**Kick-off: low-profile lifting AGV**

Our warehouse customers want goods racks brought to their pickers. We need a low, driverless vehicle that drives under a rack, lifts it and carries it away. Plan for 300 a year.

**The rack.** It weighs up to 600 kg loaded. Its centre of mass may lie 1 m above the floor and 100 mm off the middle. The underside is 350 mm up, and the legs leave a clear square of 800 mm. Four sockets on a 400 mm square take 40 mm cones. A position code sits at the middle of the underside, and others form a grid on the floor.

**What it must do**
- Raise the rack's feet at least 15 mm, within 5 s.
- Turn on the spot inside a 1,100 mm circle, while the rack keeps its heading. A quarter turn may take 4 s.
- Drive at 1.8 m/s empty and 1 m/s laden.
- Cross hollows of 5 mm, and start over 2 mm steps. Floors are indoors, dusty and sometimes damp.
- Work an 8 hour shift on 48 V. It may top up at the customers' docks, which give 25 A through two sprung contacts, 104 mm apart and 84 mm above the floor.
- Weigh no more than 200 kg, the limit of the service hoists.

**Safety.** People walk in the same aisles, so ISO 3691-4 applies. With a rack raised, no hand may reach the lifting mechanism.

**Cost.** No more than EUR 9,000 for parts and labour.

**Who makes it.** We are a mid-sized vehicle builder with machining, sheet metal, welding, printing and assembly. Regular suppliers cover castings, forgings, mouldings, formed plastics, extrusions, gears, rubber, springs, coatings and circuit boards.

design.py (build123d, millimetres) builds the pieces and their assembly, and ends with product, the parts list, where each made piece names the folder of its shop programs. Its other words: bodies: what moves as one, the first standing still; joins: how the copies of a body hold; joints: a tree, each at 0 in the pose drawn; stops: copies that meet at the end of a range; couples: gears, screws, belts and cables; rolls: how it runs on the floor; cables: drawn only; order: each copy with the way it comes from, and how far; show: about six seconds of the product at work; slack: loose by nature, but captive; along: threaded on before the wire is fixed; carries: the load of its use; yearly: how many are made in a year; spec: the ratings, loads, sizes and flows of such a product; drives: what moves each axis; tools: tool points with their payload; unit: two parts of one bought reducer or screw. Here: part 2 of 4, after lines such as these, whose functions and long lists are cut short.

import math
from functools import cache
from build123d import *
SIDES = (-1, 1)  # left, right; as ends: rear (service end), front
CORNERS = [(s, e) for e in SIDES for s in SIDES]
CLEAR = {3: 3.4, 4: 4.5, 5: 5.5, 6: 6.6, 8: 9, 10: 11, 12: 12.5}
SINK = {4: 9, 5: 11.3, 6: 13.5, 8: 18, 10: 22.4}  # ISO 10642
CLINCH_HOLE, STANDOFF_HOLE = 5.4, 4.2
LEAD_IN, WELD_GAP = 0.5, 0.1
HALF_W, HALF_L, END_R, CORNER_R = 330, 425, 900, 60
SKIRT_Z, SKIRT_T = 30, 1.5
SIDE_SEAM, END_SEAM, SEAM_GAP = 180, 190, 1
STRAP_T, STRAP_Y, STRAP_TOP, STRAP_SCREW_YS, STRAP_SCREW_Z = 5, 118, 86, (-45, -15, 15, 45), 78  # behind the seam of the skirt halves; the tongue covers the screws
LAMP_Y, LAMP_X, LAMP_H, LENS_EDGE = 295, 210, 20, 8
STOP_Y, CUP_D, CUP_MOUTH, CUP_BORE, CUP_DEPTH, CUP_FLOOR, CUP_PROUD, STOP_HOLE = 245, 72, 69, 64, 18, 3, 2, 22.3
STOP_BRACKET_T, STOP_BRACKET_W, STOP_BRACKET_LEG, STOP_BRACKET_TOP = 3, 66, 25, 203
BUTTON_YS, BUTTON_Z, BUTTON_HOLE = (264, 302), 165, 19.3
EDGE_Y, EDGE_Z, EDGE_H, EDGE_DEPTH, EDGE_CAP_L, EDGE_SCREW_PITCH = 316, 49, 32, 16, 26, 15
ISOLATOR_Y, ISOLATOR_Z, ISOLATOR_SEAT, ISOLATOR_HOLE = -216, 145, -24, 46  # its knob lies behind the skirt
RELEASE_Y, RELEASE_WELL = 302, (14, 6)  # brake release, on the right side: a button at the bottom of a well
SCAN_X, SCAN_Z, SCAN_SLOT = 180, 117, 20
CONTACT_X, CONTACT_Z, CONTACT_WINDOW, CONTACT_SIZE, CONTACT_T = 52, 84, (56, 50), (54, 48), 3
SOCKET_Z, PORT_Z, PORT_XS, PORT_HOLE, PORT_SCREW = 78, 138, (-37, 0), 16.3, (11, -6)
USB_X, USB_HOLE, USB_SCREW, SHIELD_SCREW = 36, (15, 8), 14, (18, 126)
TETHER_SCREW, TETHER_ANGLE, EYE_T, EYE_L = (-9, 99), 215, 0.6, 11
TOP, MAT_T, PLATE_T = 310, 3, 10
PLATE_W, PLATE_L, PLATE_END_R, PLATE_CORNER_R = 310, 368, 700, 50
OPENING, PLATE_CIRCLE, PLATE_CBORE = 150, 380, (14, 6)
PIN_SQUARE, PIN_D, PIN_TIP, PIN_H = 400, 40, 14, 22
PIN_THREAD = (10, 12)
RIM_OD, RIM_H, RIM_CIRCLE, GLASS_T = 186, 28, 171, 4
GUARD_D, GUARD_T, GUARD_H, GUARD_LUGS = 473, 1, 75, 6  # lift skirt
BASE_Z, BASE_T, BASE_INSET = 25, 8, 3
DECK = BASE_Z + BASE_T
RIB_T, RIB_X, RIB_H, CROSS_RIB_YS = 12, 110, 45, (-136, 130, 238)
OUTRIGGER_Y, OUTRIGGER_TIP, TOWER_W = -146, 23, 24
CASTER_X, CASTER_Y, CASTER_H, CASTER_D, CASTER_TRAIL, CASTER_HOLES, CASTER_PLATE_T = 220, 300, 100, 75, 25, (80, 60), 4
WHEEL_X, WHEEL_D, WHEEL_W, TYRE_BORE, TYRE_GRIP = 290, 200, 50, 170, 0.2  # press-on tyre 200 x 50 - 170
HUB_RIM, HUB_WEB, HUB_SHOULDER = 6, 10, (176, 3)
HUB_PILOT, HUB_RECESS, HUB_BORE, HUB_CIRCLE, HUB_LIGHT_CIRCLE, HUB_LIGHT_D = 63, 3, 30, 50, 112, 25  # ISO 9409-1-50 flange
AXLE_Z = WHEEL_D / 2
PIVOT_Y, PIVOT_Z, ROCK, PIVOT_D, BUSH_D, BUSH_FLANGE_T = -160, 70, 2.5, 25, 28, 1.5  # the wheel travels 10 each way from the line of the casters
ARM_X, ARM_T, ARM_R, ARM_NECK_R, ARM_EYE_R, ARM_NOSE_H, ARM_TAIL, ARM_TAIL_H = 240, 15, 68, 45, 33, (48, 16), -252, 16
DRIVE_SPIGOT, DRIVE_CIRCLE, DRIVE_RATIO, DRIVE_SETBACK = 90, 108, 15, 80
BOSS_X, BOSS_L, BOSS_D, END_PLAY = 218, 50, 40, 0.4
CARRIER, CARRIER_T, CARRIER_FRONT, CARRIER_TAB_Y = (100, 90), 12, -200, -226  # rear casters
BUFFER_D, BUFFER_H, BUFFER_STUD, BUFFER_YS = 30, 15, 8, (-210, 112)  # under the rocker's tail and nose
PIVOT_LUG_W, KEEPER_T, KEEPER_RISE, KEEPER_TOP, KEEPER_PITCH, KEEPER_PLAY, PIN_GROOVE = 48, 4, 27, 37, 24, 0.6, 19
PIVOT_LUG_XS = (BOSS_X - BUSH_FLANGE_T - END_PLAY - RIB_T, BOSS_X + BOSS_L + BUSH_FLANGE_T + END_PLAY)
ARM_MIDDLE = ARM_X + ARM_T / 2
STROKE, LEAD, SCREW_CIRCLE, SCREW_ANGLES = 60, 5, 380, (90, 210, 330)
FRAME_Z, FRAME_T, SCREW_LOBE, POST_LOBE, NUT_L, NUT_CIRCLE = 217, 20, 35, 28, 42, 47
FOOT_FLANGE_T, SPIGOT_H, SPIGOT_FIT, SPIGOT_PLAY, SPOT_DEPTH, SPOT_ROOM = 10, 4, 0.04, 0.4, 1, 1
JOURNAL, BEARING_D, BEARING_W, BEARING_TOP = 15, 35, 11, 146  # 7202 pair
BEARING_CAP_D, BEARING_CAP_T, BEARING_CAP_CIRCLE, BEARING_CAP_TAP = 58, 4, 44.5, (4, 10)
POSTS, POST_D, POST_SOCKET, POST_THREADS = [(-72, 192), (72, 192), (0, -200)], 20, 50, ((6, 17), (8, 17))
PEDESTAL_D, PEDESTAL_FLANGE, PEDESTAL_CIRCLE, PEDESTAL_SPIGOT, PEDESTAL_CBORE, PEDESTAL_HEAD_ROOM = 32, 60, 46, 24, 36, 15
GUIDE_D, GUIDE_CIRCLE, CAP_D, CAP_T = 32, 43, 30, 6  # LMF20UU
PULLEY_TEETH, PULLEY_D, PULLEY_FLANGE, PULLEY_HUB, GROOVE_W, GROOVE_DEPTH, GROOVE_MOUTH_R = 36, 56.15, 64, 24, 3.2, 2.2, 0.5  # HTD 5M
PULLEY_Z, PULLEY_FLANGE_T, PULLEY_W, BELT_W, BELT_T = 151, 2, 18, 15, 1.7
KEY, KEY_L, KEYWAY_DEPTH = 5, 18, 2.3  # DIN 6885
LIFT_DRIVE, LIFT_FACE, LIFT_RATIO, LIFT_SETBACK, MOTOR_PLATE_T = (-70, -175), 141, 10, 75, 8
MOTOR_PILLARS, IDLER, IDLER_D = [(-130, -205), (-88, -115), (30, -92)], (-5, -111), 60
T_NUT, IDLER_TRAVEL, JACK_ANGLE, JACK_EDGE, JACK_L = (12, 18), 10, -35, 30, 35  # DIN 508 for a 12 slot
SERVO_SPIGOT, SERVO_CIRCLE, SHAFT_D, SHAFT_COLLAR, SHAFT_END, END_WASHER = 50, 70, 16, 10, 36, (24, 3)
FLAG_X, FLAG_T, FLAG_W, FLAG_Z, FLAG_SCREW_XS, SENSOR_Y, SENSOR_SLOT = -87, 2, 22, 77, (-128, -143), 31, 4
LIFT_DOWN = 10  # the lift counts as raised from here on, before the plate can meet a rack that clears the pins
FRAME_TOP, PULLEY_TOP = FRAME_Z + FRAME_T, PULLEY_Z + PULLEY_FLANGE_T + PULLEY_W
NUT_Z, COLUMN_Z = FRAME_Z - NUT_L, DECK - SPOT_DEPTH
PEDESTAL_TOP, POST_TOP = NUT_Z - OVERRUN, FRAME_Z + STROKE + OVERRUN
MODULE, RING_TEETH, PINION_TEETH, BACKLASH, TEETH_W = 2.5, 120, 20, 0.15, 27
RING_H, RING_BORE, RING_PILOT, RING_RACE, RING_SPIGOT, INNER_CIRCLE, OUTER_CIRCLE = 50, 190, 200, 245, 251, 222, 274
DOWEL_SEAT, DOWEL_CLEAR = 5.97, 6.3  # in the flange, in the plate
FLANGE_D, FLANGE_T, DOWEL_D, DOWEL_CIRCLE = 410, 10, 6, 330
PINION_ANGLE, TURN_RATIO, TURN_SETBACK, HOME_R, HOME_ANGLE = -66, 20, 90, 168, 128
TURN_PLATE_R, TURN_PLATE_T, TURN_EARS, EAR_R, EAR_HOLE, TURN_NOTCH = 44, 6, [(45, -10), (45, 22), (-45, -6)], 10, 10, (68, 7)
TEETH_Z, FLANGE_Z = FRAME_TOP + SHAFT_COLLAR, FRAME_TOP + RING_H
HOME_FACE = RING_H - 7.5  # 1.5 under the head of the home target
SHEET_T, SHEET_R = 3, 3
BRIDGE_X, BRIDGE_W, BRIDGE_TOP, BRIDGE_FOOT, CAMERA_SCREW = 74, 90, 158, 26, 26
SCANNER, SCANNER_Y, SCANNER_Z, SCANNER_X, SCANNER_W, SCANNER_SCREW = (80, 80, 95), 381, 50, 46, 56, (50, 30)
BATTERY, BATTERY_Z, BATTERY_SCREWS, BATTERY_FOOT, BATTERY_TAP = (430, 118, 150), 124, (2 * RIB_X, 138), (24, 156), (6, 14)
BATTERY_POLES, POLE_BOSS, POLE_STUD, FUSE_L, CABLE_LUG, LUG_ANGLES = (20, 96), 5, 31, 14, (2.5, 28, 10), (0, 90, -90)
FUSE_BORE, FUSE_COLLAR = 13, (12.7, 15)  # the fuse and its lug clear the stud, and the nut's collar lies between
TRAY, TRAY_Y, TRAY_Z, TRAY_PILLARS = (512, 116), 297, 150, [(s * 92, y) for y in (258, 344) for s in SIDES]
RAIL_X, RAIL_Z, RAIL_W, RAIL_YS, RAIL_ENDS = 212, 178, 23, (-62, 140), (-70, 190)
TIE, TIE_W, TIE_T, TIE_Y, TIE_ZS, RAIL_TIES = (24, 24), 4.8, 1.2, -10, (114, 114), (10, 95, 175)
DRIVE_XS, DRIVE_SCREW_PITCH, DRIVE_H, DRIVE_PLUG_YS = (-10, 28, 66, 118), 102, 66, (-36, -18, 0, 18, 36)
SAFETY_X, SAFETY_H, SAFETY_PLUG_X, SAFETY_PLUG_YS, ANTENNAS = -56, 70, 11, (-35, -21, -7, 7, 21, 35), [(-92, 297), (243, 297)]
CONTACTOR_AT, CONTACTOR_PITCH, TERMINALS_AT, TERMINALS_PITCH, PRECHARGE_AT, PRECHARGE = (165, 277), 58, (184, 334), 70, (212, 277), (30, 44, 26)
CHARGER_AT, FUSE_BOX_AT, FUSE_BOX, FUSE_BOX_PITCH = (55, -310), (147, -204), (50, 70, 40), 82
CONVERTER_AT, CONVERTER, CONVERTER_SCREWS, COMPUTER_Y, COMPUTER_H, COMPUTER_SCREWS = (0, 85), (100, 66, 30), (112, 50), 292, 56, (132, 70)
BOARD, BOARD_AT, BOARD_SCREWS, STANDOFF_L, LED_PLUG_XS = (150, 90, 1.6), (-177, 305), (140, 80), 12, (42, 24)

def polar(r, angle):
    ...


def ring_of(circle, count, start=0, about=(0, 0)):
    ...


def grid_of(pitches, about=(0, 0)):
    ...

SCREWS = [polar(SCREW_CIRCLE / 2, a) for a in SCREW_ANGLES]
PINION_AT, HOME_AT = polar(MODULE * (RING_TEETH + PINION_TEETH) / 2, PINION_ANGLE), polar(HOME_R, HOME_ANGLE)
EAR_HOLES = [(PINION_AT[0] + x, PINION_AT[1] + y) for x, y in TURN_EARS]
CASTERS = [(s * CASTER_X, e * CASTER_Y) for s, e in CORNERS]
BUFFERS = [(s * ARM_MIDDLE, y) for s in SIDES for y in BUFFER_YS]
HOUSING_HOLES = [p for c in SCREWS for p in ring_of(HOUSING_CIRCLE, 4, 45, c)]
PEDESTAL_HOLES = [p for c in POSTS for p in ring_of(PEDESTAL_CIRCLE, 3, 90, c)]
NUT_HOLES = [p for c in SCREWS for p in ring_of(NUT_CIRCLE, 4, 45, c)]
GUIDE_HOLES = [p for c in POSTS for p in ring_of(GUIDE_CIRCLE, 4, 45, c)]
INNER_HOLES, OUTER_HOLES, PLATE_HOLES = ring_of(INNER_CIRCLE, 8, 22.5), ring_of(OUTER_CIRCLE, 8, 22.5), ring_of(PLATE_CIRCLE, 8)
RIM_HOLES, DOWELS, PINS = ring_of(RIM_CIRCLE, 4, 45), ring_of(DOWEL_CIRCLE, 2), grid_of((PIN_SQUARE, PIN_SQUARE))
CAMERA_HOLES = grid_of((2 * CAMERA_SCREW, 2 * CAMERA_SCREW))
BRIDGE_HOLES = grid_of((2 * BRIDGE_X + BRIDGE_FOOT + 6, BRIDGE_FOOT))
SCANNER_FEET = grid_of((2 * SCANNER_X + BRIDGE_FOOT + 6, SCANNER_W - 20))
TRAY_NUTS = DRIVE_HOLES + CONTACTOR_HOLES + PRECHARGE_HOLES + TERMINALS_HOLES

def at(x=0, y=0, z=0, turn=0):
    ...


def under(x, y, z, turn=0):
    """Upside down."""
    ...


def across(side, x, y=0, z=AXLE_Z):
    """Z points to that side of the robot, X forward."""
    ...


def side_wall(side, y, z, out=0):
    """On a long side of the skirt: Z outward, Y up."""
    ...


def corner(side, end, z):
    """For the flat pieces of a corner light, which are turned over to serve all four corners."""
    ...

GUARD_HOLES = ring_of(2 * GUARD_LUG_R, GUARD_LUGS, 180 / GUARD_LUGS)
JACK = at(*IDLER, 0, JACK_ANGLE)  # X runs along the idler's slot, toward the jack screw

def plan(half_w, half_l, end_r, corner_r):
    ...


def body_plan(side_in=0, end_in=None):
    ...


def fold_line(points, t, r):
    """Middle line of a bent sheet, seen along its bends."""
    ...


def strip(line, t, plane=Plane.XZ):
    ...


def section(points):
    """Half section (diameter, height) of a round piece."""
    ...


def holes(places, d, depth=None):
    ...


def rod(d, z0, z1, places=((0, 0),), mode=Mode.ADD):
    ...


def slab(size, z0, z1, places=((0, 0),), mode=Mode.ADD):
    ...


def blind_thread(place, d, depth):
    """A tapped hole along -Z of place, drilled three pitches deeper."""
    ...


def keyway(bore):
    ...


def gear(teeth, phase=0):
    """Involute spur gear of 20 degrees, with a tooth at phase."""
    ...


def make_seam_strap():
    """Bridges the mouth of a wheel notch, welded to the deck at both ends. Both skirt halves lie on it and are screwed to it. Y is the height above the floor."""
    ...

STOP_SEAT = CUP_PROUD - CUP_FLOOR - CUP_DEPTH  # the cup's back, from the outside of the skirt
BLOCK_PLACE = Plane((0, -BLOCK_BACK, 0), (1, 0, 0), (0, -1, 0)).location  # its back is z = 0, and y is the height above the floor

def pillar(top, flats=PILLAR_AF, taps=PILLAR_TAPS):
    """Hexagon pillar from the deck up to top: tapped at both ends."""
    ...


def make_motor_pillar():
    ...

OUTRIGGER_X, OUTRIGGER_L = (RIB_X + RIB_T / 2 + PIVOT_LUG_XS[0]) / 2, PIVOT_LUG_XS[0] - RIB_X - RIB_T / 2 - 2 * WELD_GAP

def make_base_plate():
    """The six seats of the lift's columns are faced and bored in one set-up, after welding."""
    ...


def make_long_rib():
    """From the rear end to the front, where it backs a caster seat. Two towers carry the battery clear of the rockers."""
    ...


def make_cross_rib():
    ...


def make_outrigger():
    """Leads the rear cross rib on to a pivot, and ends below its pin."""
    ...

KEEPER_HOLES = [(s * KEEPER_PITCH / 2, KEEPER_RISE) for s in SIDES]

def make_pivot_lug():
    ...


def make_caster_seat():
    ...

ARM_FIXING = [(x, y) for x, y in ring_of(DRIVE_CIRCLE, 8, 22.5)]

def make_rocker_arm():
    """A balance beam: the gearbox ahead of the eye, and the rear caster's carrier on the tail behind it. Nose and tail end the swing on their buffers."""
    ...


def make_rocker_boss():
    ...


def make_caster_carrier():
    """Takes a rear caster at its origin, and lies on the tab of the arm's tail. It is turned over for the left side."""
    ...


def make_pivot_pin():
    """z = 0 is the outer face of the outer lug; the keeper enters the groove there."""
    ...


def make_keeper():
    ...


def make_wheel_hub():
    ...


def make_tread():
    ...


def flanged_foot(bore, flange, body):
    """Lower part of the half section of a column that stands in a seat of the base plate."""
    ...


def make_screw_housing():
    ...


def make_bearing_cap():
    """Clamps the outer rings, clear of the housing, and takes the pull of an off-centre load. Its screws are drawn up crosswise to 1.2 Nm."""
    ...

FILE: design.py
@cache
def make_pedestal():
    top, c, seat = PEDESTAL_TOP - COLUMN_Z, LEAD_IN, POST_D + 0.02  # takes ground shafting h6
    with BuildPart() as pedestal:
        inside = [(POST_D + 2 * c, top), (seat, top - c), (seat, top - POST_SOCKET), (CLEAR[8], top - POST_SOCKET), (CLEAR[8], PEDESTAL_CBORE), (PEDESTAL_HEAD_ROOM, PEDESTAL_CBORE), (PEDESTAL_HEAD_ROOM, -SPIGOT_H)]
        revolve(section([*flanged_foot(PEDESTAL_SPIGOT, PEDESTAL_FLANGE, PEDESTAL_D), (PEDESTAL_D, top - c), (PEDESTAL_D - 2 * c, top), *inside]))
        holes(ring_of(PEDESTAL_CIRCLE, 3, 90), CLEAR[6])
    return pedestal.part


POST_L = POST_TOP - PEDESTAL_TOP + POST_SOCKET


@cache
def make_guide_post():
    with BuildPart() as post:
        rod(POST_D, 0, POST_L)
        chamfer(post.edges().filter_by(GeomType.CIRCLE), 1)
        blind_thread(Pos(0, 0, POST_L), *POST_THREADS[0])
        blind_thread(Rot(180, 0, 0), *POST_THREADS[1])
    return post.part


@cache
def make_post_cap():
    with BuildPart() as cap:
        rod(CAP_D, 0, CAP_T)
        with Locations((0, 0, CAP_T)):
            CounterSinkHole(CLEAR[6] / 2, SINK[6] / 2, counter_sink_angle=90)
    return cap.part


@cache
def make_end_washer():
    with BuildPart() as washer:
        rod(END_WASHER[0], 0, END_WASHER[1])
        holes([(0, 0)], CLEAR[5])
    return washer.part


GROOVE_R = PULLEY_D / 2 - GROOVE_DEPTH + GROOVE_W / 2


def pulley(bore, low, high):
    """z = 0 is the underside of the flange; the hub runs from low to high."""
    top = PULLEY_FLANGE_T + PULLEY_W
    with BuildPart() as wheel:
        with BuildSketch() as teeth:
            Circle(PULLEY_D / 2)
            with PolarLocations(GROOVE_R, PULLEY_TEETH):
                Circle(GROOVE_W / 2, mode=Mode.SUBTRACT)
            fillet([v for v in teeth.vertices() if abs(Vector(v).length - PULLEY_D / 2) < 0.001], GROOVE_MOUTH_R)
        extrude(amount=top)
        rod(PULLEY_FLANGE, 0, PULLEY_FLANGE_T)
        rod(PULLEY_HUB, low, high)
        with Locations((0, 0, low)):
            with Locations(Rot(180, 0, 0)):
                CounterSinkHole(bore / 2, bore / 2 + LEAD_IN, counter_sink_angle=90)
        keyway(bore)
    return wheel.part


@cache
def make_screw_pulley():
    return pulley(JOURNAL, BEARING_TOP - PULLEY_Z, PULLEY_TOP - PULLEY_Z)


MOTOR_HUB_TOP = LIFT_FACE + SHAFT_END + 1


@cache
def make_motor_pulley():
    return pulley(SHAFT_D, 0, MOTOR_HUB_TOP - PULLEY_Z)


def lobed(lobes):
    """The outline that a string takes round circles (x, y, r), given counter-clockwise; a negative r is passed on its other side."""
    edges, spans = [], []
    for (ax, ay, ar), (bx, by, br) in zip(lobes, lobes[1:] + lobes[:1]):
        way = math.degrees(math.atan2(by - ay, bx - ax) - math.acos((ar - br) / math.hypot(bx - ax, by - ay)))
        spans.append((way, Vector(ax, ay) + polar(ar, way), Vector(bx, by) + polar(br, way)))
    for (x, y, r), (before, _, start), (after, end, far) in zip(lobes, spans[-1:] + spans, spans):
        sweep = (after - before) % 360 - (360 if r < 0 else 0)
        edges += [Edge.make_three_point_arc(start, Vector(x, y) + polar(r, before + sweep / 2), end), Edge.make_line(end, far)]
    return Face(Wire(edges))


LIFT_HOLES, TURN_HOLES = ring_of(SERVO_CIRCLE, 4, 45, LIFT_DRIVE), ring_of(SERVO_CIRCLE, 4, 45)
JACK_HOLE = JACK * Pos(JACK_EDGE, 0, MOTOR_PLATE_T / 2) * Rot(0, 90, 0)
JACK_THREAD = JACK_EDGE - (T_NUT[1] + IDLER_TRAVEL) / 2


@cache
def make_motor_plate():
    """The idler's T-nut slides in a slot; a jack screw in the edge tensions the belt and backs the nut."""
    to_edge = lambda p: (*p, JACK_EDGE - (JACK.inverse() * Pos(*p)).position.X)
    with BuildPart() as plate:
        with BuildSketch():
            add(lobed([(*MOTOR_PILLARS[0], 10), to_edge(LIFT_DRIVE), to_edge(MOTOR_PILLARS[2]), (*MOTOR_PILLARS[1], 10)]))
            with Locations(JACK):
                Rectangle(T_NUT[1] + IDLER_TRAVEL, T_NUT[0], mode=Mode.SUBTRACT)
        extrude(amount=MOTOR_PLATE_T)
        holes([LIFT_DRIVE], SERVO_SPIGOT + SPIGOT_PLAY)
        holes(MOTOR_PILLARS, CLEAR[5])
        with Locations(*[(x, y, MOTOR_PLATE_T) for x, y in LIFT_HOLES]):
            CounterSinkHole(CLEAR[5] / 2, SINK[5] / 2, counter_sink_angle=90)
        holes([JACK_HOLE], 5, JACK_THREAD + 1)
    return plate.part


FRAME_LOBES = [(*SCREWS[1], SCREW_LOBE), (*POSTS[2], POST_LOBE), (*EAR_HOLES[0], 18), (*SCREWS[2], SCREW_LOBE), (*POSTS[1], POST_LOBE), (*POSTS[0], POST_LOBE)]
NUT_CBORE, SCREW_PASS = (11, 9), 24
FLAG_HOLES = [(-s * x, SENSOR_Y) for s in SIDES for x in FLAG_SCREW_XS]


@cache
def make_lift_frame():
    """The turn gearbox hangs in a notch that opens to the rear."""
    notch, corner_r = TURN_NOTCH
    with BuildPart() as frame:
        with BuildSketch() as sketch:
            add(lobed(FRAME_LOBES))
            with Locations((PINION_AT[0], PINION_AT[1] - notch / 2)):
                Rectangle(notch, 2 * notch, mode=Mode.SUBTRACT)
            fillet([v for v in sketch.vertices() if abs(abs(v.X - PINION_AT[0]) - notch / 2) < 0.001], corner_r)
        extrude(amount=FRAME_T)
        holes([(0, 0)], RING_PILOT)
        holes(SCREWS, SCREW_PASS)
        holes(POSTS, GUIDE_D)
        holes([HOME_AT], CLEAR[12])
        with Locations(*[(x, y, FRAME_T) for x, y in NUT_HOLES]):
            CounterBoreHole(CLEAR[6] / 2, NUT_CBORE[0] / 2, NUT_CBORE[1])
        holes(GUIDE_HOLES, CLEAR[5])
        holes(INNER_HOLES + EAR_HOLES, 8)
        holes(FLAG_HOLES, 5)
    return frame.part


FLAG_LINE = fold_line([(FLAG_X, FLAG_Z - FRAME_Z), (FLAG_X, -FLAG_T / 2), (FLAG_SCREW_XS[1] - 9, -FLAG_T / 2)], FLAG_T, FLAG_T)


@cache
def make_flag():
    with BuildPart() as flag:
        extrude(strip(FLAG_LINE, FLAG_T), FLAG_W / 2, both=True)
        holes([(x, 0) for x in FLAG_SCREW_XS], CLEAR[5])
    return flag.part


# Turntable


@cache
def make_pinion():
    with BuildPart() as pinion:
        extrude(gear(PINION_TEETH), TEETH_W, dir=(0, 0, 1))
        with Locations(Rot(180, 0, 0)):
            CounterSinkHole(SHAFT_D / 2, SHAFT_D / 2 + LEAD_IN, counter_sink_angle=90)
        keyway(SHAFT_D)
    return pinion.part


@cache
def make_turn_plate():
    """Carries the turn gearbox. It shifts 1 each way under its screws, to set the backlash at the ring's high point."""
    middle, ears = (0, 0, TURN_PLATE_R), [(x, y, EAR_R) for x, y in TURN_EARS]
    with BuildPart() as plate:
        extrude(lobed([middle, *ears[:2], middle, ears[2]]), TURN_PLATE_T, dir=(0, 0, 1))
        holes([(0, 0)], SERVO_SPIGOT + SPIGOT_PLAY)
        holes(TURN_HOLES, CLEAR[5])
        holes(TURN_EARS, EAR_HOLE)
    return plate.part


@cache
def make_lift_skirt():
    """Hangs from the top plate, at z = 0, and still reaches into the shell when the lift is up: it shuts off frame, gears and belt."""
    with BuildPart() as skirt:
        rod(GUARD_D, -GUARD_H, 0)
        holes([(0, 0)], GUARD_D - 2 * GUARD_T)
    return skirt.part


@cache
def make_turntable_flange():
    """With the top plate off, its four diagonal threads take M8 eye bolts (DIN 580) to hoist the robot."""
    with BuildPart() as flange:
        rod(FLANGE_D, 0, FLANGE_T)
        holes([(0, 0)], RING_SPIGOT + SPIGOT_PLAY)
        with Locations(*[(x, y, FLANGE_T) for x, y in OUTER_HOLES]):
            CounterSinkHole(CLEAR[8] / 2, SINK[8] / 2, counter_sink_angle=90)
        holes(PLATE_HOLES, 8)
        holes([HOME_AT], 6)
        holes(DOWELS, DOWEL_SEAT)
    return flange.part


def plate_plan():
    return plan(PLATE_W, PLATE_L, PLATE_END_R, PLATE_CORNER_R)


@cache
def make_top_plate():
    with BuildPart() as plate:
        extrude(plate_plan(), PLATE_T, dir=(0, 0, 1))
        holes([(0, 0)], OPENING)
        with Locations(*[(x, y, PLATE_T) for x, y in PLATE_HOLES]):
            CounterBoreHole(CLEAR[8] / 2, PLATE_CBORE[0] / 2, PLATE_CBORE[1])
        with Locations(*[under(x, y, 0) for x, y in PINS]):
            CounterSinkHole(CLEAR[10] / 2, SINK[10] / 2, counter_sink_angle=90)
        holes(RIM_HOLES, 4)
        holes(GUARD_HOLES, 5)
        holes(DOWELS, DOWEL_CLEAR)
    return plate.part


@cache
def make_mat():
    with BuildPart() as mat:
        extrude(plate_plan(), MAT_T, dir=(0, 0, 1))
        holes([(0, 0)], OPENING)
        holes(PLATE_HOLES, PLATE_CBORE[0] + 1)
        holes(PINS, PIN_D + 1)
    return mat.part


@cache
def make_rack_pin():
    with BuildPart() as pin:
        revolve(section([(0, 0), (PIN_D, 0), (PIN_D, MAT_T + 1), (PIN_TIP, MAT_T + PIN_H), (0, MAT_T + PIN_H)]))
        blind_thread(Rot(180, 0, 0), *PIN_THREAD)
    return pin.part


@cache
def make_opening_rim():
    """z = 0 is the face that lies under the plate."""
    with BuildPart() as rim:
        revolve(section([(OPENING, -RIM_H), (RIM_OD - 2, -RIM_H), (RIM_OD, 1 - RIM_H), (RIM_OD, 0), (OPENING, 0)]))
        holes(RIM_HOLES, CLEAR[4])
    return rim.part


@cache
def make_camera_window():
    """Keeps hands and dirt from the camera and the belt."""
    with BuildPart() as window:
        rod(RIM_OD - 2, 0, GLASS_T)
        holes(RIM_HOLES, CLEAR[4] + 0.5)
    return window.part


# Brackets, trays and boards


def hat_line(half, top):
    """A hat section that stands on z = 0, half wide over its legs."""
    x, t = half - SHEET_T / 2, SHEET_T / 2
    right = [(x, top - t), (x, t), (half + BRIDGE_FOOT, t)]
    return fold_line([(-px, z) for px, z in reversed(right)] + right, SHEET_T, SHEET_R)


BRIDGE_LINE, SCANNER_LINE = hat_line(BRIDGE_X, BRIDGE_TOP - DECK), hat_line(SCANNER_X, SCANNER_Z - DECK)
SENSOR_ZS = (FLAG_Z, FLAG_Z + STROKE, FLAG_Z + LIFT_DOWN)
SENSORS = [across(s, s * BRIDGE_X, SENSOR_Y, z) for s, z in zip((-1, -1, 1), SENSOR_ZS)]  # lower limit, upper limit, lift down


@cache
def make_camera_bridge():
    with BuildPart() as bridge:
        extrude(strip(BRIDGE_LINE, SHEET_T), BRIDGE_W / 2, both=True)
        holes(BRIDGE_HOLES, CLEAR[5])
        holes(CAMERA_HOLES, CLEAR[4])
        with BuildSketch(*[at(0, 0, -DECK) * place for place in SENSORS]):
            SlotCenterToCenter(SENSOR_SLOT, CLEAR[12], rotation=90)
        with BuildSketch(*[across(s, s * BRIDGE_X, TIE_Y, z - DECK + k * (TIE[0] + TIE_T) / 2) for s, z in zip(SIDES, TIE_ZS) for k in SIDES]):
            SlotOverall(TIE_W + 4, SHEET_T)
        extrude(amount=2 * SHEET_T, both=True, mode=Mode.SUBTRACT)
    return bridge.part


@cache
def make_scanner_bracket():
    with BuildPart() as bracket:
        extrude(strip(SCANNER_LINE, SHEET_T), SCANNER_W / 2, both=True)
        holes(SCANNER_FEET, CLEAR[5])
        holes(grid_of(SCANNER_SCREW), CLEAR[4])
    return bracket.part


@cache
def make_electronics_tray():
    with BuildPart() as tray:
        with BuildSketch():
            RectangleRounded(*TRAY, 8)
        extrude(amount=SHEET_T)
        for places, d in ((TRAY_PILLARS, CLEAR[5]), (TRAY_NUTS, CLINCH_HOLE), (grid_of(BOARD_SCREWS, BOARD_AT), STANDOFF_HOLE), (ANTENNAS, 8.5)):
            holes([(x, y - TRAY_Y) for x, y in places], d)
    return tray.part


@cache
def make_cable_rail():
    """Carries the harness from the rear to the tray."""
    with BuildPart() as rail:
        with BuildSketch():
            with Locations((0, sum(RAIL_ENDS) / 2)):
                RectangleRounded(RAIL_W, RAIL_ENDS[1] - RAIL_ENDS[0], 4)
        extrude(amount=SHEET_T)
        holes([(0, y) for y in RAIL_YS], CLEAR[5])
    return rail.part


@cache
def make_rail_pillar():
    return pillar(RAIL_Z)


@cache
def make_control_board():
    with BuildPart() as board:
        slab(BOARD[:2], 0, BOARD[2])
        holes(grid_of(BOARD_SCREWS), 3.2)
    return board.part




def socket(d, top, depth):
    with BuildSketch(Plane.XY.offset(top)) as sketch:
        RegularPolygon(d / 2, 6, major_radius=False)
    extrude(sketch.sketch, -depth, mode=Mode.SUBTRACT)


def shank(d, length):
    return [(0, -length), (d - 1.2, -length), (d, 0.6 - length)]


@cache
def cap_screw(d, length):
    head, key = {3: (5.5, 2.5), 4: (7, 3), 5: (8.5, 4), 6: (10, 5), 8: (13, 6)}[d]
    with BuildPart() as screw:
        revolve(section([*shank(d, length), (d, 0), (head, 0), (head, 0.9 * d), (0.9 * head, d), (0, d)]))
        socket(key, d, 0.55 * d)
    return screw.part


@cache
def button_screw(d, length):
    head, key, high = 1.9 * d, {3: 2, 4: 2.5, 5: 3}[d], 0.55 * d
    with BuildPart() as screw:
        revolve(section([*shank(d, length), (d, 0), (head, 0), (head, 0.15 * high), (0.8 * head, 0.6 * high), (0.45 * head, high), (0, high)]))
        socket(key, high, 0.7 * high)
    return screw.part


@cache
def make_jack_screw():
    """Hexagon bolt, threaded to its head."""
    with BuildPart() as screw:
        with BuildSketch():
            RegularPolygon(8 / 2, 6, major_radius=False)
        extrude(amount=3.5)
        revolve(section([*shank(5, JACK_L), (5, 0), (0, 0)]))
    return screw.part


@cache
def sunk_screw(d, length):
    with BuildPart() as screw:
        revolve(section([*shank(d, length), (d, -0.62 * d), (2.24 * d, 0), (0, 0)]))
        socket({4: 2.5, 5: 3, 6: 4, 8: 5, 10: 6}[d], 0, 0.44 * d)
    return screw.part


@cache
def tapping_screw(d, length):
    head, high = 1.9 * d, 0.83 * d
    with BuildPart() as screw:
        revolve(section([(0, -length), (0.2 * d, -length), (d, 0.8 * d - length), (d, 0), (head, 0), (head, 0.55 * high), (0.65 * head, high), (0, high)]))
        slab((0.9 * d, 0.2 * d), high / 2, high, mode=Mode.SUBTRACT)
        slab((0.2 * d, 0.9 * d), high / 2, high, mode=Mode.SUBTRACT)
    return screw.part


@cache
def nut(d, flats, high):
    with BuildPart() as part:
        with BuildSketch():
            RegularPolygon(flats / 2, 6, major_radius=False)
        extrude(amount=high)
        holes([(0, 0)], d)
    return part.part


@cache
def lock_nut(d):
    flats, high, overall = {4: (7, 3.2, 5), 6: (10, 5.2, 7), 10: (16, 8.4, 11.4), 12: (18, 10.8, 14.4)}[d]
    with BuildPart() as part:
        with BuildSketch():
            RegularPolygon(flats / 2, 6, major_radius=False)
        extrude(amount=high)
        rod(0.9 * flats, high, overall)
        holes([(0, 0)], d)
    return part.part


@cache
def sleeve(bore, *steps):
    """Washers, bushes and the like: steps are (diameter, from, to)."""
    with BuildPart() as part:
        for step in steps:
            rod(*step)
        if bore:
            holes([(0, 0)], bore)
    return part.part


def key_seat(d, z):
    slab((6, KEY), z, z + KEY_L, [(d / 2, 0)], Mode.SUBTRACT)


@cache
def make_key():
    with BuildPart() as key:
        slab((KEY, KEY), 0, KEY_L, [(KEY / 2 - 3, 0)])
    return key.part


@cache
def make_bearing_outer():
    with BuildPart() as ring:
        revolve(section([(29, 0), (BEARING_D, 0), (BEARING_D, BEARING_W), (29, BEARING_W), (29, BEARING_W - 0.6), (24.2, BEARING_W - 0.6), (24.2, 0.6), (29, 0.6)]))
    return ring.part


@cache
def make_cable_tie():
    """z = 0 is the far side of the sheet that it goes round."""
    with BuildPart() as tie:
        with BuildSketch(Plane.XZ):
            with Locations((0, TIE[1] / 2)):
                RectangleRounded(TIE[0] + 2 * TIE_T, TIE[1] + 2 * TIE_T, 0.5 + TIE_T)
                RectangleRounded(*TIE, 0.5, mode=Mode.SUBTRACT)
        extrude(amount=TIE_W / 2, both=True)
        slab((6, TIE_W + 2), TIE[1] + TIE_T / 2, TIE[1] + 5)
    return tie.part


@cache
def make_shell_screw():
    with BuildPart() as screw:
        revolve(section([*shank(8, 20), (8, 0), (17.8, 0), (17.8, 1.5), (13, 1.5), (11, 3.2), (7, 4.4), (0, 4.4)]))
        socket(5, 4.4, 3)
    return screw.part


@cache
def make_t_nut():
    """z = 0 is the face of its shoulders."""
    with BuildPart() as part:
        slab((T_NUT[1], T_NUT[1]), -7, 0)
        slab((T_NUT[1], T_NUT[0] - 0.3), 0, 7)
        holes([(0, 0)], 10)
    return part.part


@cache
def make_idler_stud():
    with BuildPart() as stud:
        for step in ((10, -15, 0), (24, 0, 3), (17, 3, 23), (24, 23, 26)):
            rod(*step)
        socket(8, 26, 7)
    return stud.part


def eye(d, hole, t, reach, barrel):
    """A crimped ring terminal that lies on z = 0, with its barrel along +X."""
    with BuildPart() as part:
        rod(d, 0, t)
        slab((0.6 * reach, 0.6 * barrel), 0, t, [(0.3 * reach, 0)])
        with Locations(Pos(0, 0, barrel / 2 + 0.1) * Rot(0, 90, 0)):
            rod(barrel, reach / 2, reach)
        holes([(0, 0)], hole)
    return part.part


@cache
def make_pole_nut():
    with BuildPart() as part:
        with BuildSketch():
            RegularPolygon(8, 6, major_radius=False)
        extrude(amount=16)
        rod(22, 1, 4)
        rod(8, 0, 12, mode=Mode.SUBTRACT)
    return part.part


@cache
def make_fuse_nut():
    """Its insulating collar passes through the lug and into the fuse, and keeps both off the live stud."""
    with BuildPart() as part:
        add(make_pole_nut())
        d, length = FUSE_COLLAR
        revolve(section([(8.4, -length), (d - 2 * LEAD_IN, -length), (d, LEAD_IN - length), (d, 0), (22, 0), (22, 1), (8.4, 1)]))
    return part.part


SCREW_TOP, JOURNAL_END, LOCKNUT_Z = NUT_Z + NUT_L + STROKE + 5, BEARING_TOP - 2 * BEARING_W + 1, BEARING_TOP - 2 * BEARING_W - 2.5


@cache
def make_ball_screw():
    """Heights as above the floor."""
    track = [p for z in range(PULLEY_TOP + LEAD, SCREW_TOP - 3, LEAD) for p in ((20, z - 1.5), (17.5, z), (20, z + 1.5))]
    with BuildPart() as screw:
        revolve(section([(0, JOURNAL_END - 20), (12, JOURNAL_END - 20), (12, JOURNAL_END), (JOURNAL - 0.01, JOURNAL_END), (JOURNAL - 0.01, PULLEY_TOP), (20, PULLEY_TOP), *track, (20, SCREW_TOP - 1), (18, SCREW_TOP), (0, SCREW_TOP)]))
        key_seat(JOURNAL, PULLEY_Z)
    return screw.part


@cache
def make_ball_nut():
    with BuildPart() as part:
        rod(36, -NUT_L, 0)
        rod(58, -10, 0)
        holes([(0, 0)], 20.2)
        holes(ring_of(NUT_CIRCLE, 4, 45), 6)
    return part.part


@cache
def make_guide_bush():
    with BuildPart() as bush:
        rod(GUIDE_D, -NUT_L, 0)
        rod(54, -8, 0)
        holes([(0, 0)], POST_D + 0.03)
        holes(ring_of(GUIDE_CIRCLE, 4, 45), 5)
    return bush.part


BELT_Z = PULLEY_Z + PULLEY_FLANGE_T + (PULLEY_W - BELT_W) / 2
BELT_WHEELS = [(*SCREWS[0], 1), (*SCREWS[1], 1), (*LIFT_DRIVE, 1), (*IDLER, -1), (*SCREWS[2], 1)]


@cache
def make_belt():
    # The belt's back, without the teeth that lie in the pulleys' grooves
    run = lambda out: lobed([(x, y, out + (PULLEY_D / 2 if way > 0 else -IDLER_D / 2 - BELT_T)) for x, y, way in BELT_WHEELS])
    with BuildPart() as belt:
        extrude(run(BELT_T), BELT_W, dir=(0, 0, 1))
        extrude(run(0), BELT_W, dir=(0, 0, 1), mode=Mode.SUBTRACT)
    return belt.part


def servo(size, length, plugs):
    """Flange at z = 0, shaft along +Z; winding, brake and encoder cap behind it, and two plugs on the side that plugs names."""
    bolts = ring_of(size + 10, 4, 45)
    with BuildPart() as motor:
        for shrink, z0, z1 in ((0, 0.62 * length, 0), (3, 0.63 * length, 0.62 * length), (0, 0.85 * length, 0.63 * length), (6, length, 0.85 * length)):
            with BuildSketch(Plane.XY.offset(-z0)):
                RectangleRounded(size - shrink, size - shrink, 6)
            extrude(amount=z0 - z1)
        rod(16, -length, -8, bolts, Mode.SUBTRACT)
        rod(8.5, -8, -3, bolts)
        rod(size - 10, 0, 3)
        rod(size / 2 + 1, -0.6 * length, -12, mode=Mode.SUBTRACT)
        rod(size - 19, -0.8 * length, -0.7 * length, mode=Mode.SUBTRACT)
        rod(31, -0.96 * length, -0.89 * length, mode=Mode.SUBTRACT)
        rod(size // 4 - 0.9, -0.96 * length, 3, mode=Mode.SUBTRACT)
        with Locations(Rot(0, 0, plugs)):
            slab((20, 20), -0.55 * length - 11, -0.55 * length + 11, [(size / 2 + 6, -size / 5)])
            slab((20, 16), -0.92 * length - 8, -0.92 * length + 8, [(size / 2 + 4, size / 5)])
    return motor.part


def rotor(size, length, reach):
    """Shaft with magnets, brake disc and encoder disc."""
    with BuildPart() as part:
        rod(size // 4 - 1, -0.95 * length, reach)
        rod(size / 2, -0.6 * length + 1, -13)
        rod(size - 20, -0.77 * length, -0.73 * length)
        rod(30, -0.94 * length, -0.92 * length)
    return part.part


DRIVE_MOTOR, SMALL_MOTOR = (80, 165), (60, 125)  # flange, length with brake
DRIVE_NECK, SMALL_NECK = 60, 45  # from the output axis to the motor's flange


def angle_head(size, setback, neck):
    """The bevel stage behind a planetary gearbox; the motor lies along +X."""
    with Locations((0, 0, -setback)):
        Box(size, size, size)
        with Locations(Rot(0, 90, 0)):
            rod(size - 10, 0, neck)
            slab((size, size), neck - 10, neck)
            rod(size - 9.95, neck - 3.5, neck, mode=Mode.SUBTRACT)
            rod(size // 4, 0, neck, mode=Mode.SUBTRACT)
    rod(20.2, -setback - 15, 0, mode=Mode.SUBTRACT)

@cache
def make_drive_gearbox():
    with BuildPart() as case:
        rod(DRIVE_SPIGOT - 0.03, 0, ARM_T)
        rod(120, -10, 0)
        rod(84, DRIVE_MOTOR[0] / 2 - DRIVE_SETBACK, -10)
        angle_head(DRIVE_MOTOR[0], DRIVE_SETBACK, DRIVE_NECK)
        rod(63.1, -40, ARM_T, mode=Mode.SUBTRACT)
        holes(ARM_FIXING, 6, 11)
    return case.part


DRIVE_FACE = WHEEL_X - WHEEL_W / 2 - ARM_X + HUB_RECESS


@cache
def make_drive_output():
    with BuildPart() as output:
        rod(HUB_PILOT - 0.03, -39.8, DRIVE_FACE)
        rod(20, -DRIVE_SETBACK - 14, 0)
        rod(31.5, DRIVE_FACE - 6, DRIVE_FACE, mode=Mode.SUBTRACT)
        rod(6, DRIVE_FACE - 13, DRIVE_FACE, ring_of(HUB_CIRCLE, 8), Mode.SUBTRACT)
    return output.part


def small_gearbox(setback):
    with BuildPart() as case:
        rod(SERVO_SPIGOT - 0.03, 0, 7)
        slab((62, 62), -12, 0)
        rod(58, SMALL_MOTOR[0] / 2 - setback, -12)
        angle_head(SMALL_MOTOR[0], setback, SMALL_NECK)
        rod(22.2, -12, 7, mode=Mode.SUBTRACT)
        holes(ring_of(SERVO_CIRCLE, 4, 45), 5, 12)
    return case.part


def small_output(setback):
    with BuildPart() as output:
        rod(20, -setback - 14, 0)
        rod(22, -11.8, SHAFT_COLLAR)
        rod(SHAFT_D - 0.01, 0, SHAFT_END)
        key_seat(SHAFT_D, SHAFT_COLLAR + 4)
        rod(5, SHAFT_END - 15, SHAFT_END, mode=Mode.SUBTRACT)
    return output.part


@cache
def make_caster_plate():
    with BuildPart() as plate:
        with BuildSketch():
            RectangleRounded(CASTER_HOLES[0] + 20, CASTER_HOLES[1] + 25, 8)
        extrude(amount=-CASTER_PLATE_T)
        rod(72, -12, 0)
        rod(20, -18, 0)
        holes(grid_of(CASTER_HOLES), CLEAR[8])
    return plate.part


@cache
def make_caster_fork():
    axle = CASTER_D / 2 - CASTER_H
    with BuildPart() as fork:
        rod(70, -21, -12.1)
        with BuildSketch(Plane.YZ):
            Polygon((-33, -20), (-CASTER_TRAIL - 13, axle), (-CASTER_TRAIL + 11, axle - 7), (27, -20), align=None)
            with Locations((-CASTER_TRAIL, axle)):
                Circle(14)
                Circle(7.55, mode=Mode.SUBTRACT)
        extrude(amount=5, both=True)
        rod(20.1, -18.1, 0, mode=Mode.SUBTRACT)
    return fork.part


@cache
def make_caster_wheel():
    with BuildPart() as wheels:
        for s in SIDES:
            rod(CASTER_D, 6 * s, 31 * s)
        fillet(wheels.edges().filter_by(GeomType.CIRCLE), 3)
        rod(15, -32, 32)
        for s in SIDES:
            rod(22, 5.1 * s, 6 * s)
    return wheels.part


INNER_RING_H, INNER_CBORE = 42, 9


@cache
def make_inner_ring():
    with BuildPart() as ring:
        rod(RING_RACE - 0.2, 0, INNER_RING_H)
        rod(RING_PILOT - 0.1, -3, 0)
        rod(RING_RACE + 9.8, 20, 30)
        holes([(0, 0)], RING_BORE)
        with Locations(*[(x, y, INNER_RING_H) for x, y in INNER_HOLES]):
            CounterBoreHole(CLEAR[8] / 2, 7, INNER_CBORE)
    return ring.part


@cache
def make_outer_ring():
    with BuildPart() as ring:
        extrude(gear(RING_TEETH, 180 / RING_TEETH).moved(Pos(0, 0, TEETH_Z - FRAME_TOP)), TEETH_W, dir=(0, 0, 1))
        rod(MODULE * (RING_TEETH - 4), TEETH_Z - FRAME_TOP, RING_H)
        rod(RING_SPIGOT, RING_H, RING_H + 4)
        holes([(0, 0)], RING_RACE)
        rod(RING_RACE + 10, 19.9, 30.1, mode=Mode.SUBTRACT)
        rod(8, RING_H - 19, RING_H, OUTER_HOLES, Mode.SUBTRACT)
    return ring.part


@cache
def make_safety_edge():
    with BuildPart() as edge:
        with BuildSketch():
            add(body_plan(-EDGE_DEPTH))
        extrude(amount=EDGE_H / 2, both=True)
        fillet(edge.edges().filter_by(Axis.Z, reverse=True), 7)
        extrude(body_plan(), EDGE_H, both=True, mode=Mode.SUBTRACT)
        split(bisect_by=Plane.XZ.offset(-EDGE_Y), keep=Keep.BOTTOM)
    return edge.part


@cache
def make_stop_button():
    """z = 0 is the floor of its cup."""
    with BuildPart() as button:
        revolve(section([(0, -42), (21, -42), (21, -18), (22, -18), (22, 0), (29, 0), (29, 6), (20, 6), (20, 14), (40, 14), (40, 22), (34, 26), (18, 28), (0, 28.5)]))
    return button.part


@cache
def make_push_button():
    with BuildPart() as button:
        revolve(section([(0, -34), (17, -34), (17, -14), (19, -14), (19, 0), (23, 0), (21, 2), (16, 2), (16, 3), (0, 3)]))
    return button.part


@cache
def make_release_switch():
    """Only a fingertip reaches the button inside its guard, and it springs back."""
    d, depth = RELEASE_WELL
    with BuildPart() as switch:
        revolve(section([(0, -34), (17, -34), (17, -14), (19, -14), (19, 0), (23, 0), (21, 2), (d + 2, 2), (d, 1), (d, 2 - depth), (0, 2 - depth)]))
    return switch.part


@cache
def make_isolator():
    """z = 0 is the inside of its bracket; a cover shuts in its two studs."""
    with BuildPart() as switch:
        slab((50, 50), -40, 0)
        rod(22, 0, 10)
        slab((6, 20), 10, 22)
        slab((46, 30), -57, -40)
    return switch.part


@cache
def make_charge_socket():
    with BuildPart() as part:
        revolve(section([(0, -26), (20, -26), (20, -14), (22, -14), (22, 0), (29, 0), (29, 2), (25, 2), (25, 12), (20, 12), (20, 1), (0, 1)]))
        rod(18, 1, 9)
        rod(3, 2, 9, ring_of(9, 3, 90), Mode.SUBTRACT)
    return part.part


@cache
def make_dust_cap():
    with BuildPart() as cap:
        rod(31, -9, 9)
        fillet(cap.edges().filter_by(GeomType.CIRCLE), 2)
        rod(24, -5, 9, mode=Mode.SUBTRACT)
    return cap.part


@cache
def make_round_port():
    """Socket to IEC 61076-2-101, with M12 x 1 inside; z = 0 is the inside of the panel."""
    with BuildPart() as port:
        with BuildSketch():
            SlotCenterPoint((0, 0), PORT_SCREW, 8)
            Circle(10)
        extrude(amount=-5)
        rod(16, -18, 6)
        rod(12, -3, 6, mode=Mode.SUBTRACT)
        rod(8, -3, 5)
        rod(1.2, 0, 5, ring_of(5, 4, 45), Mode.SUBTRACT)
        holes([(s * PORT_SCREW[0], s * PORT_SCREW[1]) for s in SIDES], 3)
    return port.part


@cache
def make_usb_port():
    with BuildPart() as port:
        slab((2 * USB_SCREW + 8, 11), -5, 0)
        slab((18, 11), -20, 0)
        slab((USB_HOLE[0] - 1, USB_HOLE[1] - 1.5), 0, SKIRT_T)
        slab((12, 4.5), -8, SKIRT_T, mode=Mode.SUBTRACT)
        holes([(s * USB_SCREW, 0) for s in SIDES], 3)
    return port.part


def boxed_unit(size, foot, screws, d):
    """A unit in a case, on a flange with screw holes."""
    with BuildPart() as unit:
        with BuildSketch():
            RectangleRounded(*size[:2], 4)
        extrude(amount=size[2])
        slab(foot, 0, SHEET_T)
        holes(screws, CLEAR[d])
    return unit.part


PLUS_SEAT = POLE_BOSS + FUSE_L  # one lug lies on the fuse, and two on the minus pole
MINUS_SEAT = PLUS_SEAT - CABLE_LUG[0]
pole = lambda s, out: across(1, BATTERY[0] / 2 + out, s * BATTERY_POLES[0] - CASTER_Y, BATTERY_Z + BATTERY_POLES[1])
CABLE_LUGS = [pole(s, out) * Rot(0, 0, angle) for (s, out), angle in zip(((1, PLUS_SEAT), (-1, MINUS_SEAT), (-1, PLUS_SEAT)), LUG_ANGLES)]


@cache
def make_battery():
    with BuildPart() as pack:
        with BuildSketch():
            RectangleRounded(*BATTERY[:2], 4)
        extrude(amount=BATTERY[2])
        slab(BATTERY_FOOT, 0, SHEET_T, [(s * BATTERY_SCREWS[0] / 2, 0) for s in SIDES])
        holes(grid_of(BATTERY_SCREWS), CLEAR[6])
        slab((BATTERY[0] - 60, BATTERY[1] - 40), BATTERY[2] - 2, BATTERY[2], mode=Mode.SUBTRACT)
        with Locations(across(1, BATTERY[0] / 2, 0, BATTERY_POLES[1])):
            for s, boss in ((1, POLE_BOSS), (-1, MINUS_SEAT)):
                rod(22, 0, boss, [(s * BATTERY_POLES[0], 0)])
                rod(8, 0, POLE_STUD, [(s * BATTERY_POLES[0], 0)])
        with Locations(across(-1, -BATTERY[0] / 2, *BATTERY_POLES)):
            rod(14, 0, 12)
    return pack.part


@cache
def make_servo_drive():
    with BuildPart() as drive:
        add(boxed_unit((36, 88, 58), (36, DRIVE_SCREW_PITCH + 10), [(0, e * DRIVE_SCREW_PITCH / 2) for e in SIDES], 4))
        slab((3, 100), 8, 44, [(x, 0) for x in (-13, -7)], Mode.SUBTRACT)
        slab((24, 14), 58, DRIVE_H, [(0, y) for y in DRIVE_PLUG_YS])
    return drive.part


@cache
def make_safety_controller():
    with BuildPart() as unit:
        add(boxed_unit((46, 88, SAFETY_H - 8), (46, DRIVE_SCREW_PITCH + 10), [(0, e * DRIVE_SCREW_PITCH / 2) for e in SIDES], 4))
        slab((16, 12), SAFETY_H - 8, SAFETY_H, [(s * SAFETY_PLUG_X, y) for s in SIDES for y in SAFETY_PLUG_YS])
    return unit.part


@cache
def make_contactor():
    with BuildPart() as relay:
        rod(42, 0, 44)
        with BuildSketch():
            SlotCenterToCenter(CONTACTOR_PITCH, 13, rotation=90)
        extrude(amount=SHEET_T)
        rod(8, 44, 56, [(s * 11, 0) for s in SIDES])
        holes([(0, e * CONTACTOR_PITCH / 2) for e in SIDES], CLEAR[5])
    return relay.part


@cache
def make_terminal_block():
    with BuildPart() as block:
        add(boxed_unit((56, 30, 30), (TERMINALS_PITCH + 12, 20), [(s * TERMINALS_PITCH / 2, 0) for s in SIDES], 4))
        slab((2, 30), 24, 30, mode=Mode.SUBTRACT)
    return block.part


@cache
def make_computer():
    with BuildPart() as computer:
        add(boxed_unit((116, 92, 52), (COMPUTER_SCREWS[0] + 12, 92), grid_of(COMPUTER_SCREWS), 5))
        slab((4, 40), 42, 52, [(x, 26) for x in range(-48, 49, 8)], Mode.SUBTRACT)
        slab((112, 30), 52, COMPUTER_H, [(0, -26)])
    return computer.part


@cache
def make_camera():
    with BuildPart() as camera:
        add(boxed_unit((42, 42, 36), (2 * CAMERA_SCREW + 10, 2 * CAMERA_SCREW + 10), CAMERA_HOLES, 4))
        rod(28, 36, 48)
        rod(56, 48, 56)
        rod(20, 52, 56, mode=Mode.SUBTRACT)
        rod(5, 56, 57, ring_of(42, 8))
    return camera.part


@cache
def make_scanner():
    """Its window lies round the height of the slot in the skirt."""
    low, high = (SCAN_Z - SCANNER_Z + k * 17 for k in SIDES)
    with BuildPart() as scanner:
        with BuildSketch():
            RectangleRounded(*SCANNER[:2], 6)
        extrude(amount=low)
        revolve(section([(0, low), (58, low), (68, high), (68, SCANNER[2] - 3), (62, SCANNER[2]), (0, SCANNER[2])]))
        rod(4, 0, 9, grid_of(SCANNER_SCREW), Mode.SUBTRACT)
    return scanner.part


if __name__ == "__main__":
    rocker = lambda s, x, y=0, z=AXLE_Z: across(s, s * x, y, z)
    upright = lambda x, y=0, z=DECK: across(1, x, y, z)
    athwart = lambda y, s=1, x=0: Plane((s * x, y, DECK), (s, 0, 0), (0, -s, 0)).location
    behind = lambda setback, neck: Pos(neck, 0, -setback) * Rot(0, -90, 0)
    over = Rot(180, 0, 0)
    gearboxes = [rocker(s, ARM_X) for s in SIDES]
    drive_motors = [Plane((s * (ARM_X - DRIVE_SETBACK), DRIVE_NECK, AXLE_Z), (0, 0, 1), (0, -1, 0)).location for s in SIDES]
    hubs = [rocker(s, WHEEL_X - WHEEL_W / 2) for s in SIDES]
    keepers = [side_wall(s, PIVOT_Y, PIVOT_Z, PIVOT_LUG_XS[1] + RIB_T - HALF_W) for s in SIDES]
    lift_drive, turn_drive = at(*LIFT_DRIVE, LIFT_FACE, -90), at(*PINION_AT, FRAME_TOP)
    lift_motor, turn_motor = lift_drive * behind(LIFT_SETBACK, SMALL_NECK), turn_drive * behind(TURN_SETBACK, SMALL_NECK)
    pinion_place = at(*PINION_AT, FRAME_TOP, PINION_ANGLE + 180)
    bearings = [at(x, y, BEARING_TOP - k * BEARING_W) for x, y in SCREWS for k in (2, 1)]
    motor_plate_top = LIFT_FACE + MOTOR_PLATE_T
    lenses = [corner(s, e, END_SEAM + LAMP_H / 2) for s, e in CORNERS]
    stops = [side_wall(e, e * STOP_Y, SIDE_SEAM, STOP_SEAT) for e in SIDES]
    buttons = [side_wall(-1, y, BUTTON_Z) for y in BUTTON_YS] + [side_wall(1, RELEASE_Y, BUTTON_Z)]
    isolator = side_wall(1, ISOLATOR_Y, ISOLATOR_Z, ISOLATOR_SEAT - STOP_BRACKET_T)
    contacts = [BLOCK_PLACE * Pos(s * CONTACT_X, CONTACT_Z) for s in SIDES]
    cameras = [at(0, 0, BRIDGE_TOP), under(0, 0, BRIDGE_TOP - SHEET_T)]
    board_z = TRAY_Z + STANDOFF_L
    sensor = sleeve(0, (12, -37, 10), (10, -41, -37))
    home_sensor = sleeve(0, (12, -30, HOME_FACE), (10, -34, -30))
    panel_nut, sensor_nut = nut(22, 26, 5), nut(12, 18, 6)
    drive_motor, drive_rotor = servo(*DRIVE_MOTOR, 0), rotor(*DRIVE_MOTOR, DRIVE_NECK - 11)
    small_rotor = rotor(*SMALL_MOTOR, SMALL_NECK - 11)
    converter = boxed_unit(CONVERTER, (CONVERTER_SCREWS[0] + 12, CONVERTER[1]), grid_of(CONVERTER_SCREWS), 5)
    fuse_box = boxed_unit(FUSE_BOX, (30, FUSE_BOX_PITCH + 12), [(0, e * FUSE_BOX_PITCH / 2) for e in SIDES], 5)
    precharge = boxed_unit(PRECHARGE, (20, CONTACTOR_PITCH + 10), [(0, e * CONTACTOR_PITCH / 2) for e in SIDES], 4)
    fuse_lug, cable_lug, tether_eye = eye(22, FUSE_BORE, *CABLE_LUG), eye(16, 8.4, *CABLE_LUG), eye(7.5, 4.2, EYE_T, EYE_L, 3)
    jack = at(0, 0, LIFT_FACE) * JACK_HOLE

    assembly = Compound(children=[
        at(0, 0, BASE_Z) * make_base_plate(),  # Base plate-1
        *[upright(s * RIB_X) * make_long_rib() for s in SIDES],  # Long rib
        *[athwart(y) * make_cross_rib() for y in CROSS_RIB_YS],  # Cross rib
        *[athwart(OUTRIGGER_Y, s, OUTRIGGER_X) * make_outrigger() for s in SIDES],  # Outrigger
        *[side_wall(s, 0, 0, -SKIRT_T - STRAP_T) * make_seam_strap() for s in SIDES],  # Seam strap
        *[upright(s * (x + RIB_T / 2), PIVOT_Y, PIVOT_Z) * make_pivot_lug() for s in SIDES for x in PIVOT_LUG_XS],  # Pivot lug
        *[at(s * CASTER_X, CASTER_Y, CASTER_H, 90 - 90 * s) * make_caster_seat() for s in SIDES],  # Caster seat
        *[at(x, y, DECK) * sleeve(0, (BUFFER_D, 0, BUFFER_H), (BUFFER_STUD, -BASE_T, 0)) for x, y in BUFFERS],  # Buffer
        *[at(x, y, CASTER_H) * make_caster_plate() for x, y in CASTERS],  # Caster plate
        *[at(x, y, CASTER_H) * make_caster_fork() for x, y in CASTERS],  # Caster fork
        *[across(1, x, y - CASTER_TRAIL, CASTER_D / 2) * make_caster_wheel() for x, y in CASTERS],  # Caster wheel
        *[under(x, y, CASTER_H - CASTER_PLATE_T) * cap_screw(8, 12) for c in CASTERS for x, y in grid_of(CASTER_HOLES, c)],  # Caster screw
        *[upright(s * ARM_MIDDLE - ARM_T / 2, 0, AXLE_Z) * make_rocker_arm() for s in SIDES],  # Rocker arm
        *[rocker(s, BOSS_X, PIVOT_Y, PIVOT_Z) * make_rocker_boss() for s in SIDES],  # Rocker boss
        *[at(s * CASTER_X, -CASTER_Y, CASTER_H + CARRIER_T / 2) * Rot(0, 90 - 90 * s, 0) * make_caster_carrier() for s in SIDES],  # Caster carrier
        *[across(s * way, s * x, PIVOT_Y, PIVOT_Z) * sleeve(PIVOT_D + 0.02, (BUSH_D + 0.06, -20, 0), (35, 0, BUSH_FLANGE_T)) for s in SIDES for way, x in ((-1, BOSS_X), (1, BOSS_X + BOSS_L))],  # Pivot bush
        *[place * make_pivot_pin() for place in keepers],  # Pivot pin
        *[place * make_keeper() for place in keepers],  # Keeper
        *[place * Pos(x, y, KEEPER_T) * cap_screw(6, 12) for place in keepers for x, y in KEEPER_HOLES],  # Keeper screw
        *[place * make_drive_gearbox() for place in gearboxes],  # Drive gearbox
        *[place * make_drive_output() for place in gearboxes],  # Drive output
        *[place * drive_motor for place in drive_motors],  # Drive motor
        *[place * drive_rotor for place in drive_motors],  # Drive rotor
        *[place * Pos(x, y, ARM_T) * cap_screw(6, 25) for place in gearboxes for x, y in ARM_FIXING],  # Gearbox screw
        *[place * make_wheel_hub() for place in hubs],  # Wheel hub
        *[place * make_tread() for place in hubs],  # Tread
        *[place * Pos(x, y, HUB_WEB) * cap_screw(6, 16) for place in hubs for x, y in ring_of(HUB_CIRCLE, 8)],  # Wheel screw
        *[at(x, y, COLUMN_Z) * make_screw_housing() for x, y in SCREWS],  # Screw housing
        *[at(x, y, COLUMN_Z) * make_pedestal() for x, y in POSTS],  # Pedestal
        *[at(x, y, COLUMN_Z + FOOT_FLANGE_T) * cap_screw(6, 16) for x, y in HOUSING_HOLES + PEDESTAL_HOLES],  # Column screw
        *[place * make_bearing_outer() for place in bearings],  # Bearing outer ring
        *[place * sleeve(JOURNAL, (24, 0, BEARING_W)) for place in bearings],  # Bearing inner ring
        *[at(x, y, BEARING_TOP) * make_bearing_cap() for x, y in SCREWS],  # Bearing cap
        *[at(x, y, BEARING_TOP + BEARING_CAP_T) * sunk_screw(4, 12) for c in SCREWS for x, y in ring_of(BEARING_CAP_CIRCLE, 4, 0, c)],  # Bearing cap screw
        *[at(x, y) * make_ball_screw() for x, y in SCREWS],  # Ball screw
        *[at(x, y, FRAME_Z) * make_ball_nut() for x, y in SCREWS],  # Ball nut
        *[at(x, y, PULLEY_Z) * make_screw_pulley() for x, y in SCREWS],  # Screw pulley
        *[at(x, y, PULLEY_Z) * Pos(JOURNAL / 2, 0) * make_key() for x, y in SCREWS],  # Key
        *[place * Pos(SHAFT_D / 2, 0, SHAFT_COLLAR + 4) * make_key() for place in (lift_drive, pinion_place)],  # Key
        *[at(x, y, LOCKNUT_Z) * sleeve(13, (24, 0, 2.5)) for x, y in SCREWS],  # Locknut washer
        *[under(x, y, LOCKNUT_Z) * lock_nut(12) for x, y in SCREWS],  # Locknut
        *[at(x, y, POST_TOP - POST_L) * make_guide_post() for x, y in POSTS],  # Guide post
        *[under(x, y, COLUMN_Z + PEDESTAL_CBORE) * cap_screw(8, 70) for x, y in POSTS],  # Post screw
        *[at(x, y, POST_TOP) * make_post_cap() for x, y in POSTS],  # Post cap
        *[at(x, y, POST_TOP + CAP_T) * sunk_screw(6, 20) for x, y in POSTS],  # Cap screw
        *[at(x, y, DECK) * make_motor_pillar() for x, y in MOTOR_PILLARS],  # Motor pillar
        at(0, 0, LIFT_FACE) * make_motor_plate(),  # Motor plate-1
        *[at(x, y, motor_plate_top) * button_screw(5, 16) for x, y in MOTOR_PILLARS],  # Motor plate screw
        *[at(x, y, motor_plate_top) * sunk_screw(5, 16) for x, y in LIFT_HOLES],  # Lift gearbox screw
        lift_drive * small_gearbox(LIFT_SETBACK),  # Lift gearbox-1
        lift_drive * small_output(LIFT_SETBACK),  # Lift output-1
        lift_motor * servo(*SMALL_MOTOR, 90),  # Lift motor-1
        lift_motor * small_rotor,  # Lift rotor-1
        lift_drive * Pos(0, 0, SHAFT_COLLAR) * make_motor_pulley(),  # Motor pulley-1
        at(*LIFT_DRIVE, MOTOR_HUB_TOP) * make_end_washer(),  # End washer-1
        at(*LIFT_DRIVE, MOTOR_HUB_TOP + END_WASHER[1]) * button_screw(5, 16),  # Pulley screw-1
        at(*IDLER, motor_plate_top) * make_idler_stud(),  # Idler stud-1
        at(*IDLER, motor_plate_top) * sleeve(17.1, (IDLER_D + 6, 3.1, 5), (IDLER_D, 5, 21), (IDLER_D + 6, 21, 22.9)),  # Idler roller-1
        at(0, 0, LIFT_FACE) * JACK * make_t_nut(),  # Idler nut-1
        jack * Pos(0, 0, T_NUT[1] / 2 + JACK_L - JACK_EDGE) * make_jack_screw(),  # Jack screw-1
        jack * nut(5, 8, 4.7),  # Jack nut-1
        at(0, 0, BELT_Z) * make_belt(),  # Belt-1
        at(0, 0, FRAME_Z) * make_lift_frame(),  # Lift frame-1
        *[at(x, y, FRAME_TOP - NUT_CBORE[1]) * cap_screw(6, 20) for x, y in NUT_HOLES],  # Nut screw
        *[at(x, y, FRAME_Z) * make_guide_bush() for x, y in POSTS],  # Guide bush
        *[at(x, y, FRAME_TOP) * cap_screw(5, 30) for x, y in GUIDE_HOLES],  # Bush screw
        *[at(0, SENSOR_Y, FRAME_Z, 90 + 90 * s) * make_flag() for s in SIDES],  # Flag
        *[under(x, y, FRAME_Z - FLAG_T) * button_screw(5, 12) for x, y in FLAG_HOLES],  # Flag screw
        turn_drive * small_gearbox(TURN_SETBACK),  # Turn gearbox-1
        pinion_place * small_output(TURN_SETBACK),  # Turn output-1
        turn_motor * servo(*SMALL_MOTOR, 0),  # Turn motor-1
        turn_motor * small_rotor,  # Turn rotor-1
        turn_drive * make_turn_plate(),  # Turn plate-1
        *[turn_drive * Pos(x, y, TURN_PLATE_T) * button_screw(5, 16) for x, y in TURN_HOLES],  # Turn gearbox screw
        *[at(x, y, FRAME_TOP + TURN_PLATE_T) * sleeve(8.4, (16, 0, 1.6)) for x, y in EAR_HOLES],  # Turn plate washer
        *[at(x, y, FRAME_TOP + TURN_PLATE_T + 1.6) * cap_screw(8, 25) for x, y in EAR_HOLES],  # Turn plate screw
        pinion_place * Pos(0, 0, SHAFT_COLLAR) * make_pinion(),  # Pinion-1
        at(*PINION_AT, TEETH_Z + TEETH_W) * make_end_washer(),  # End washer-2
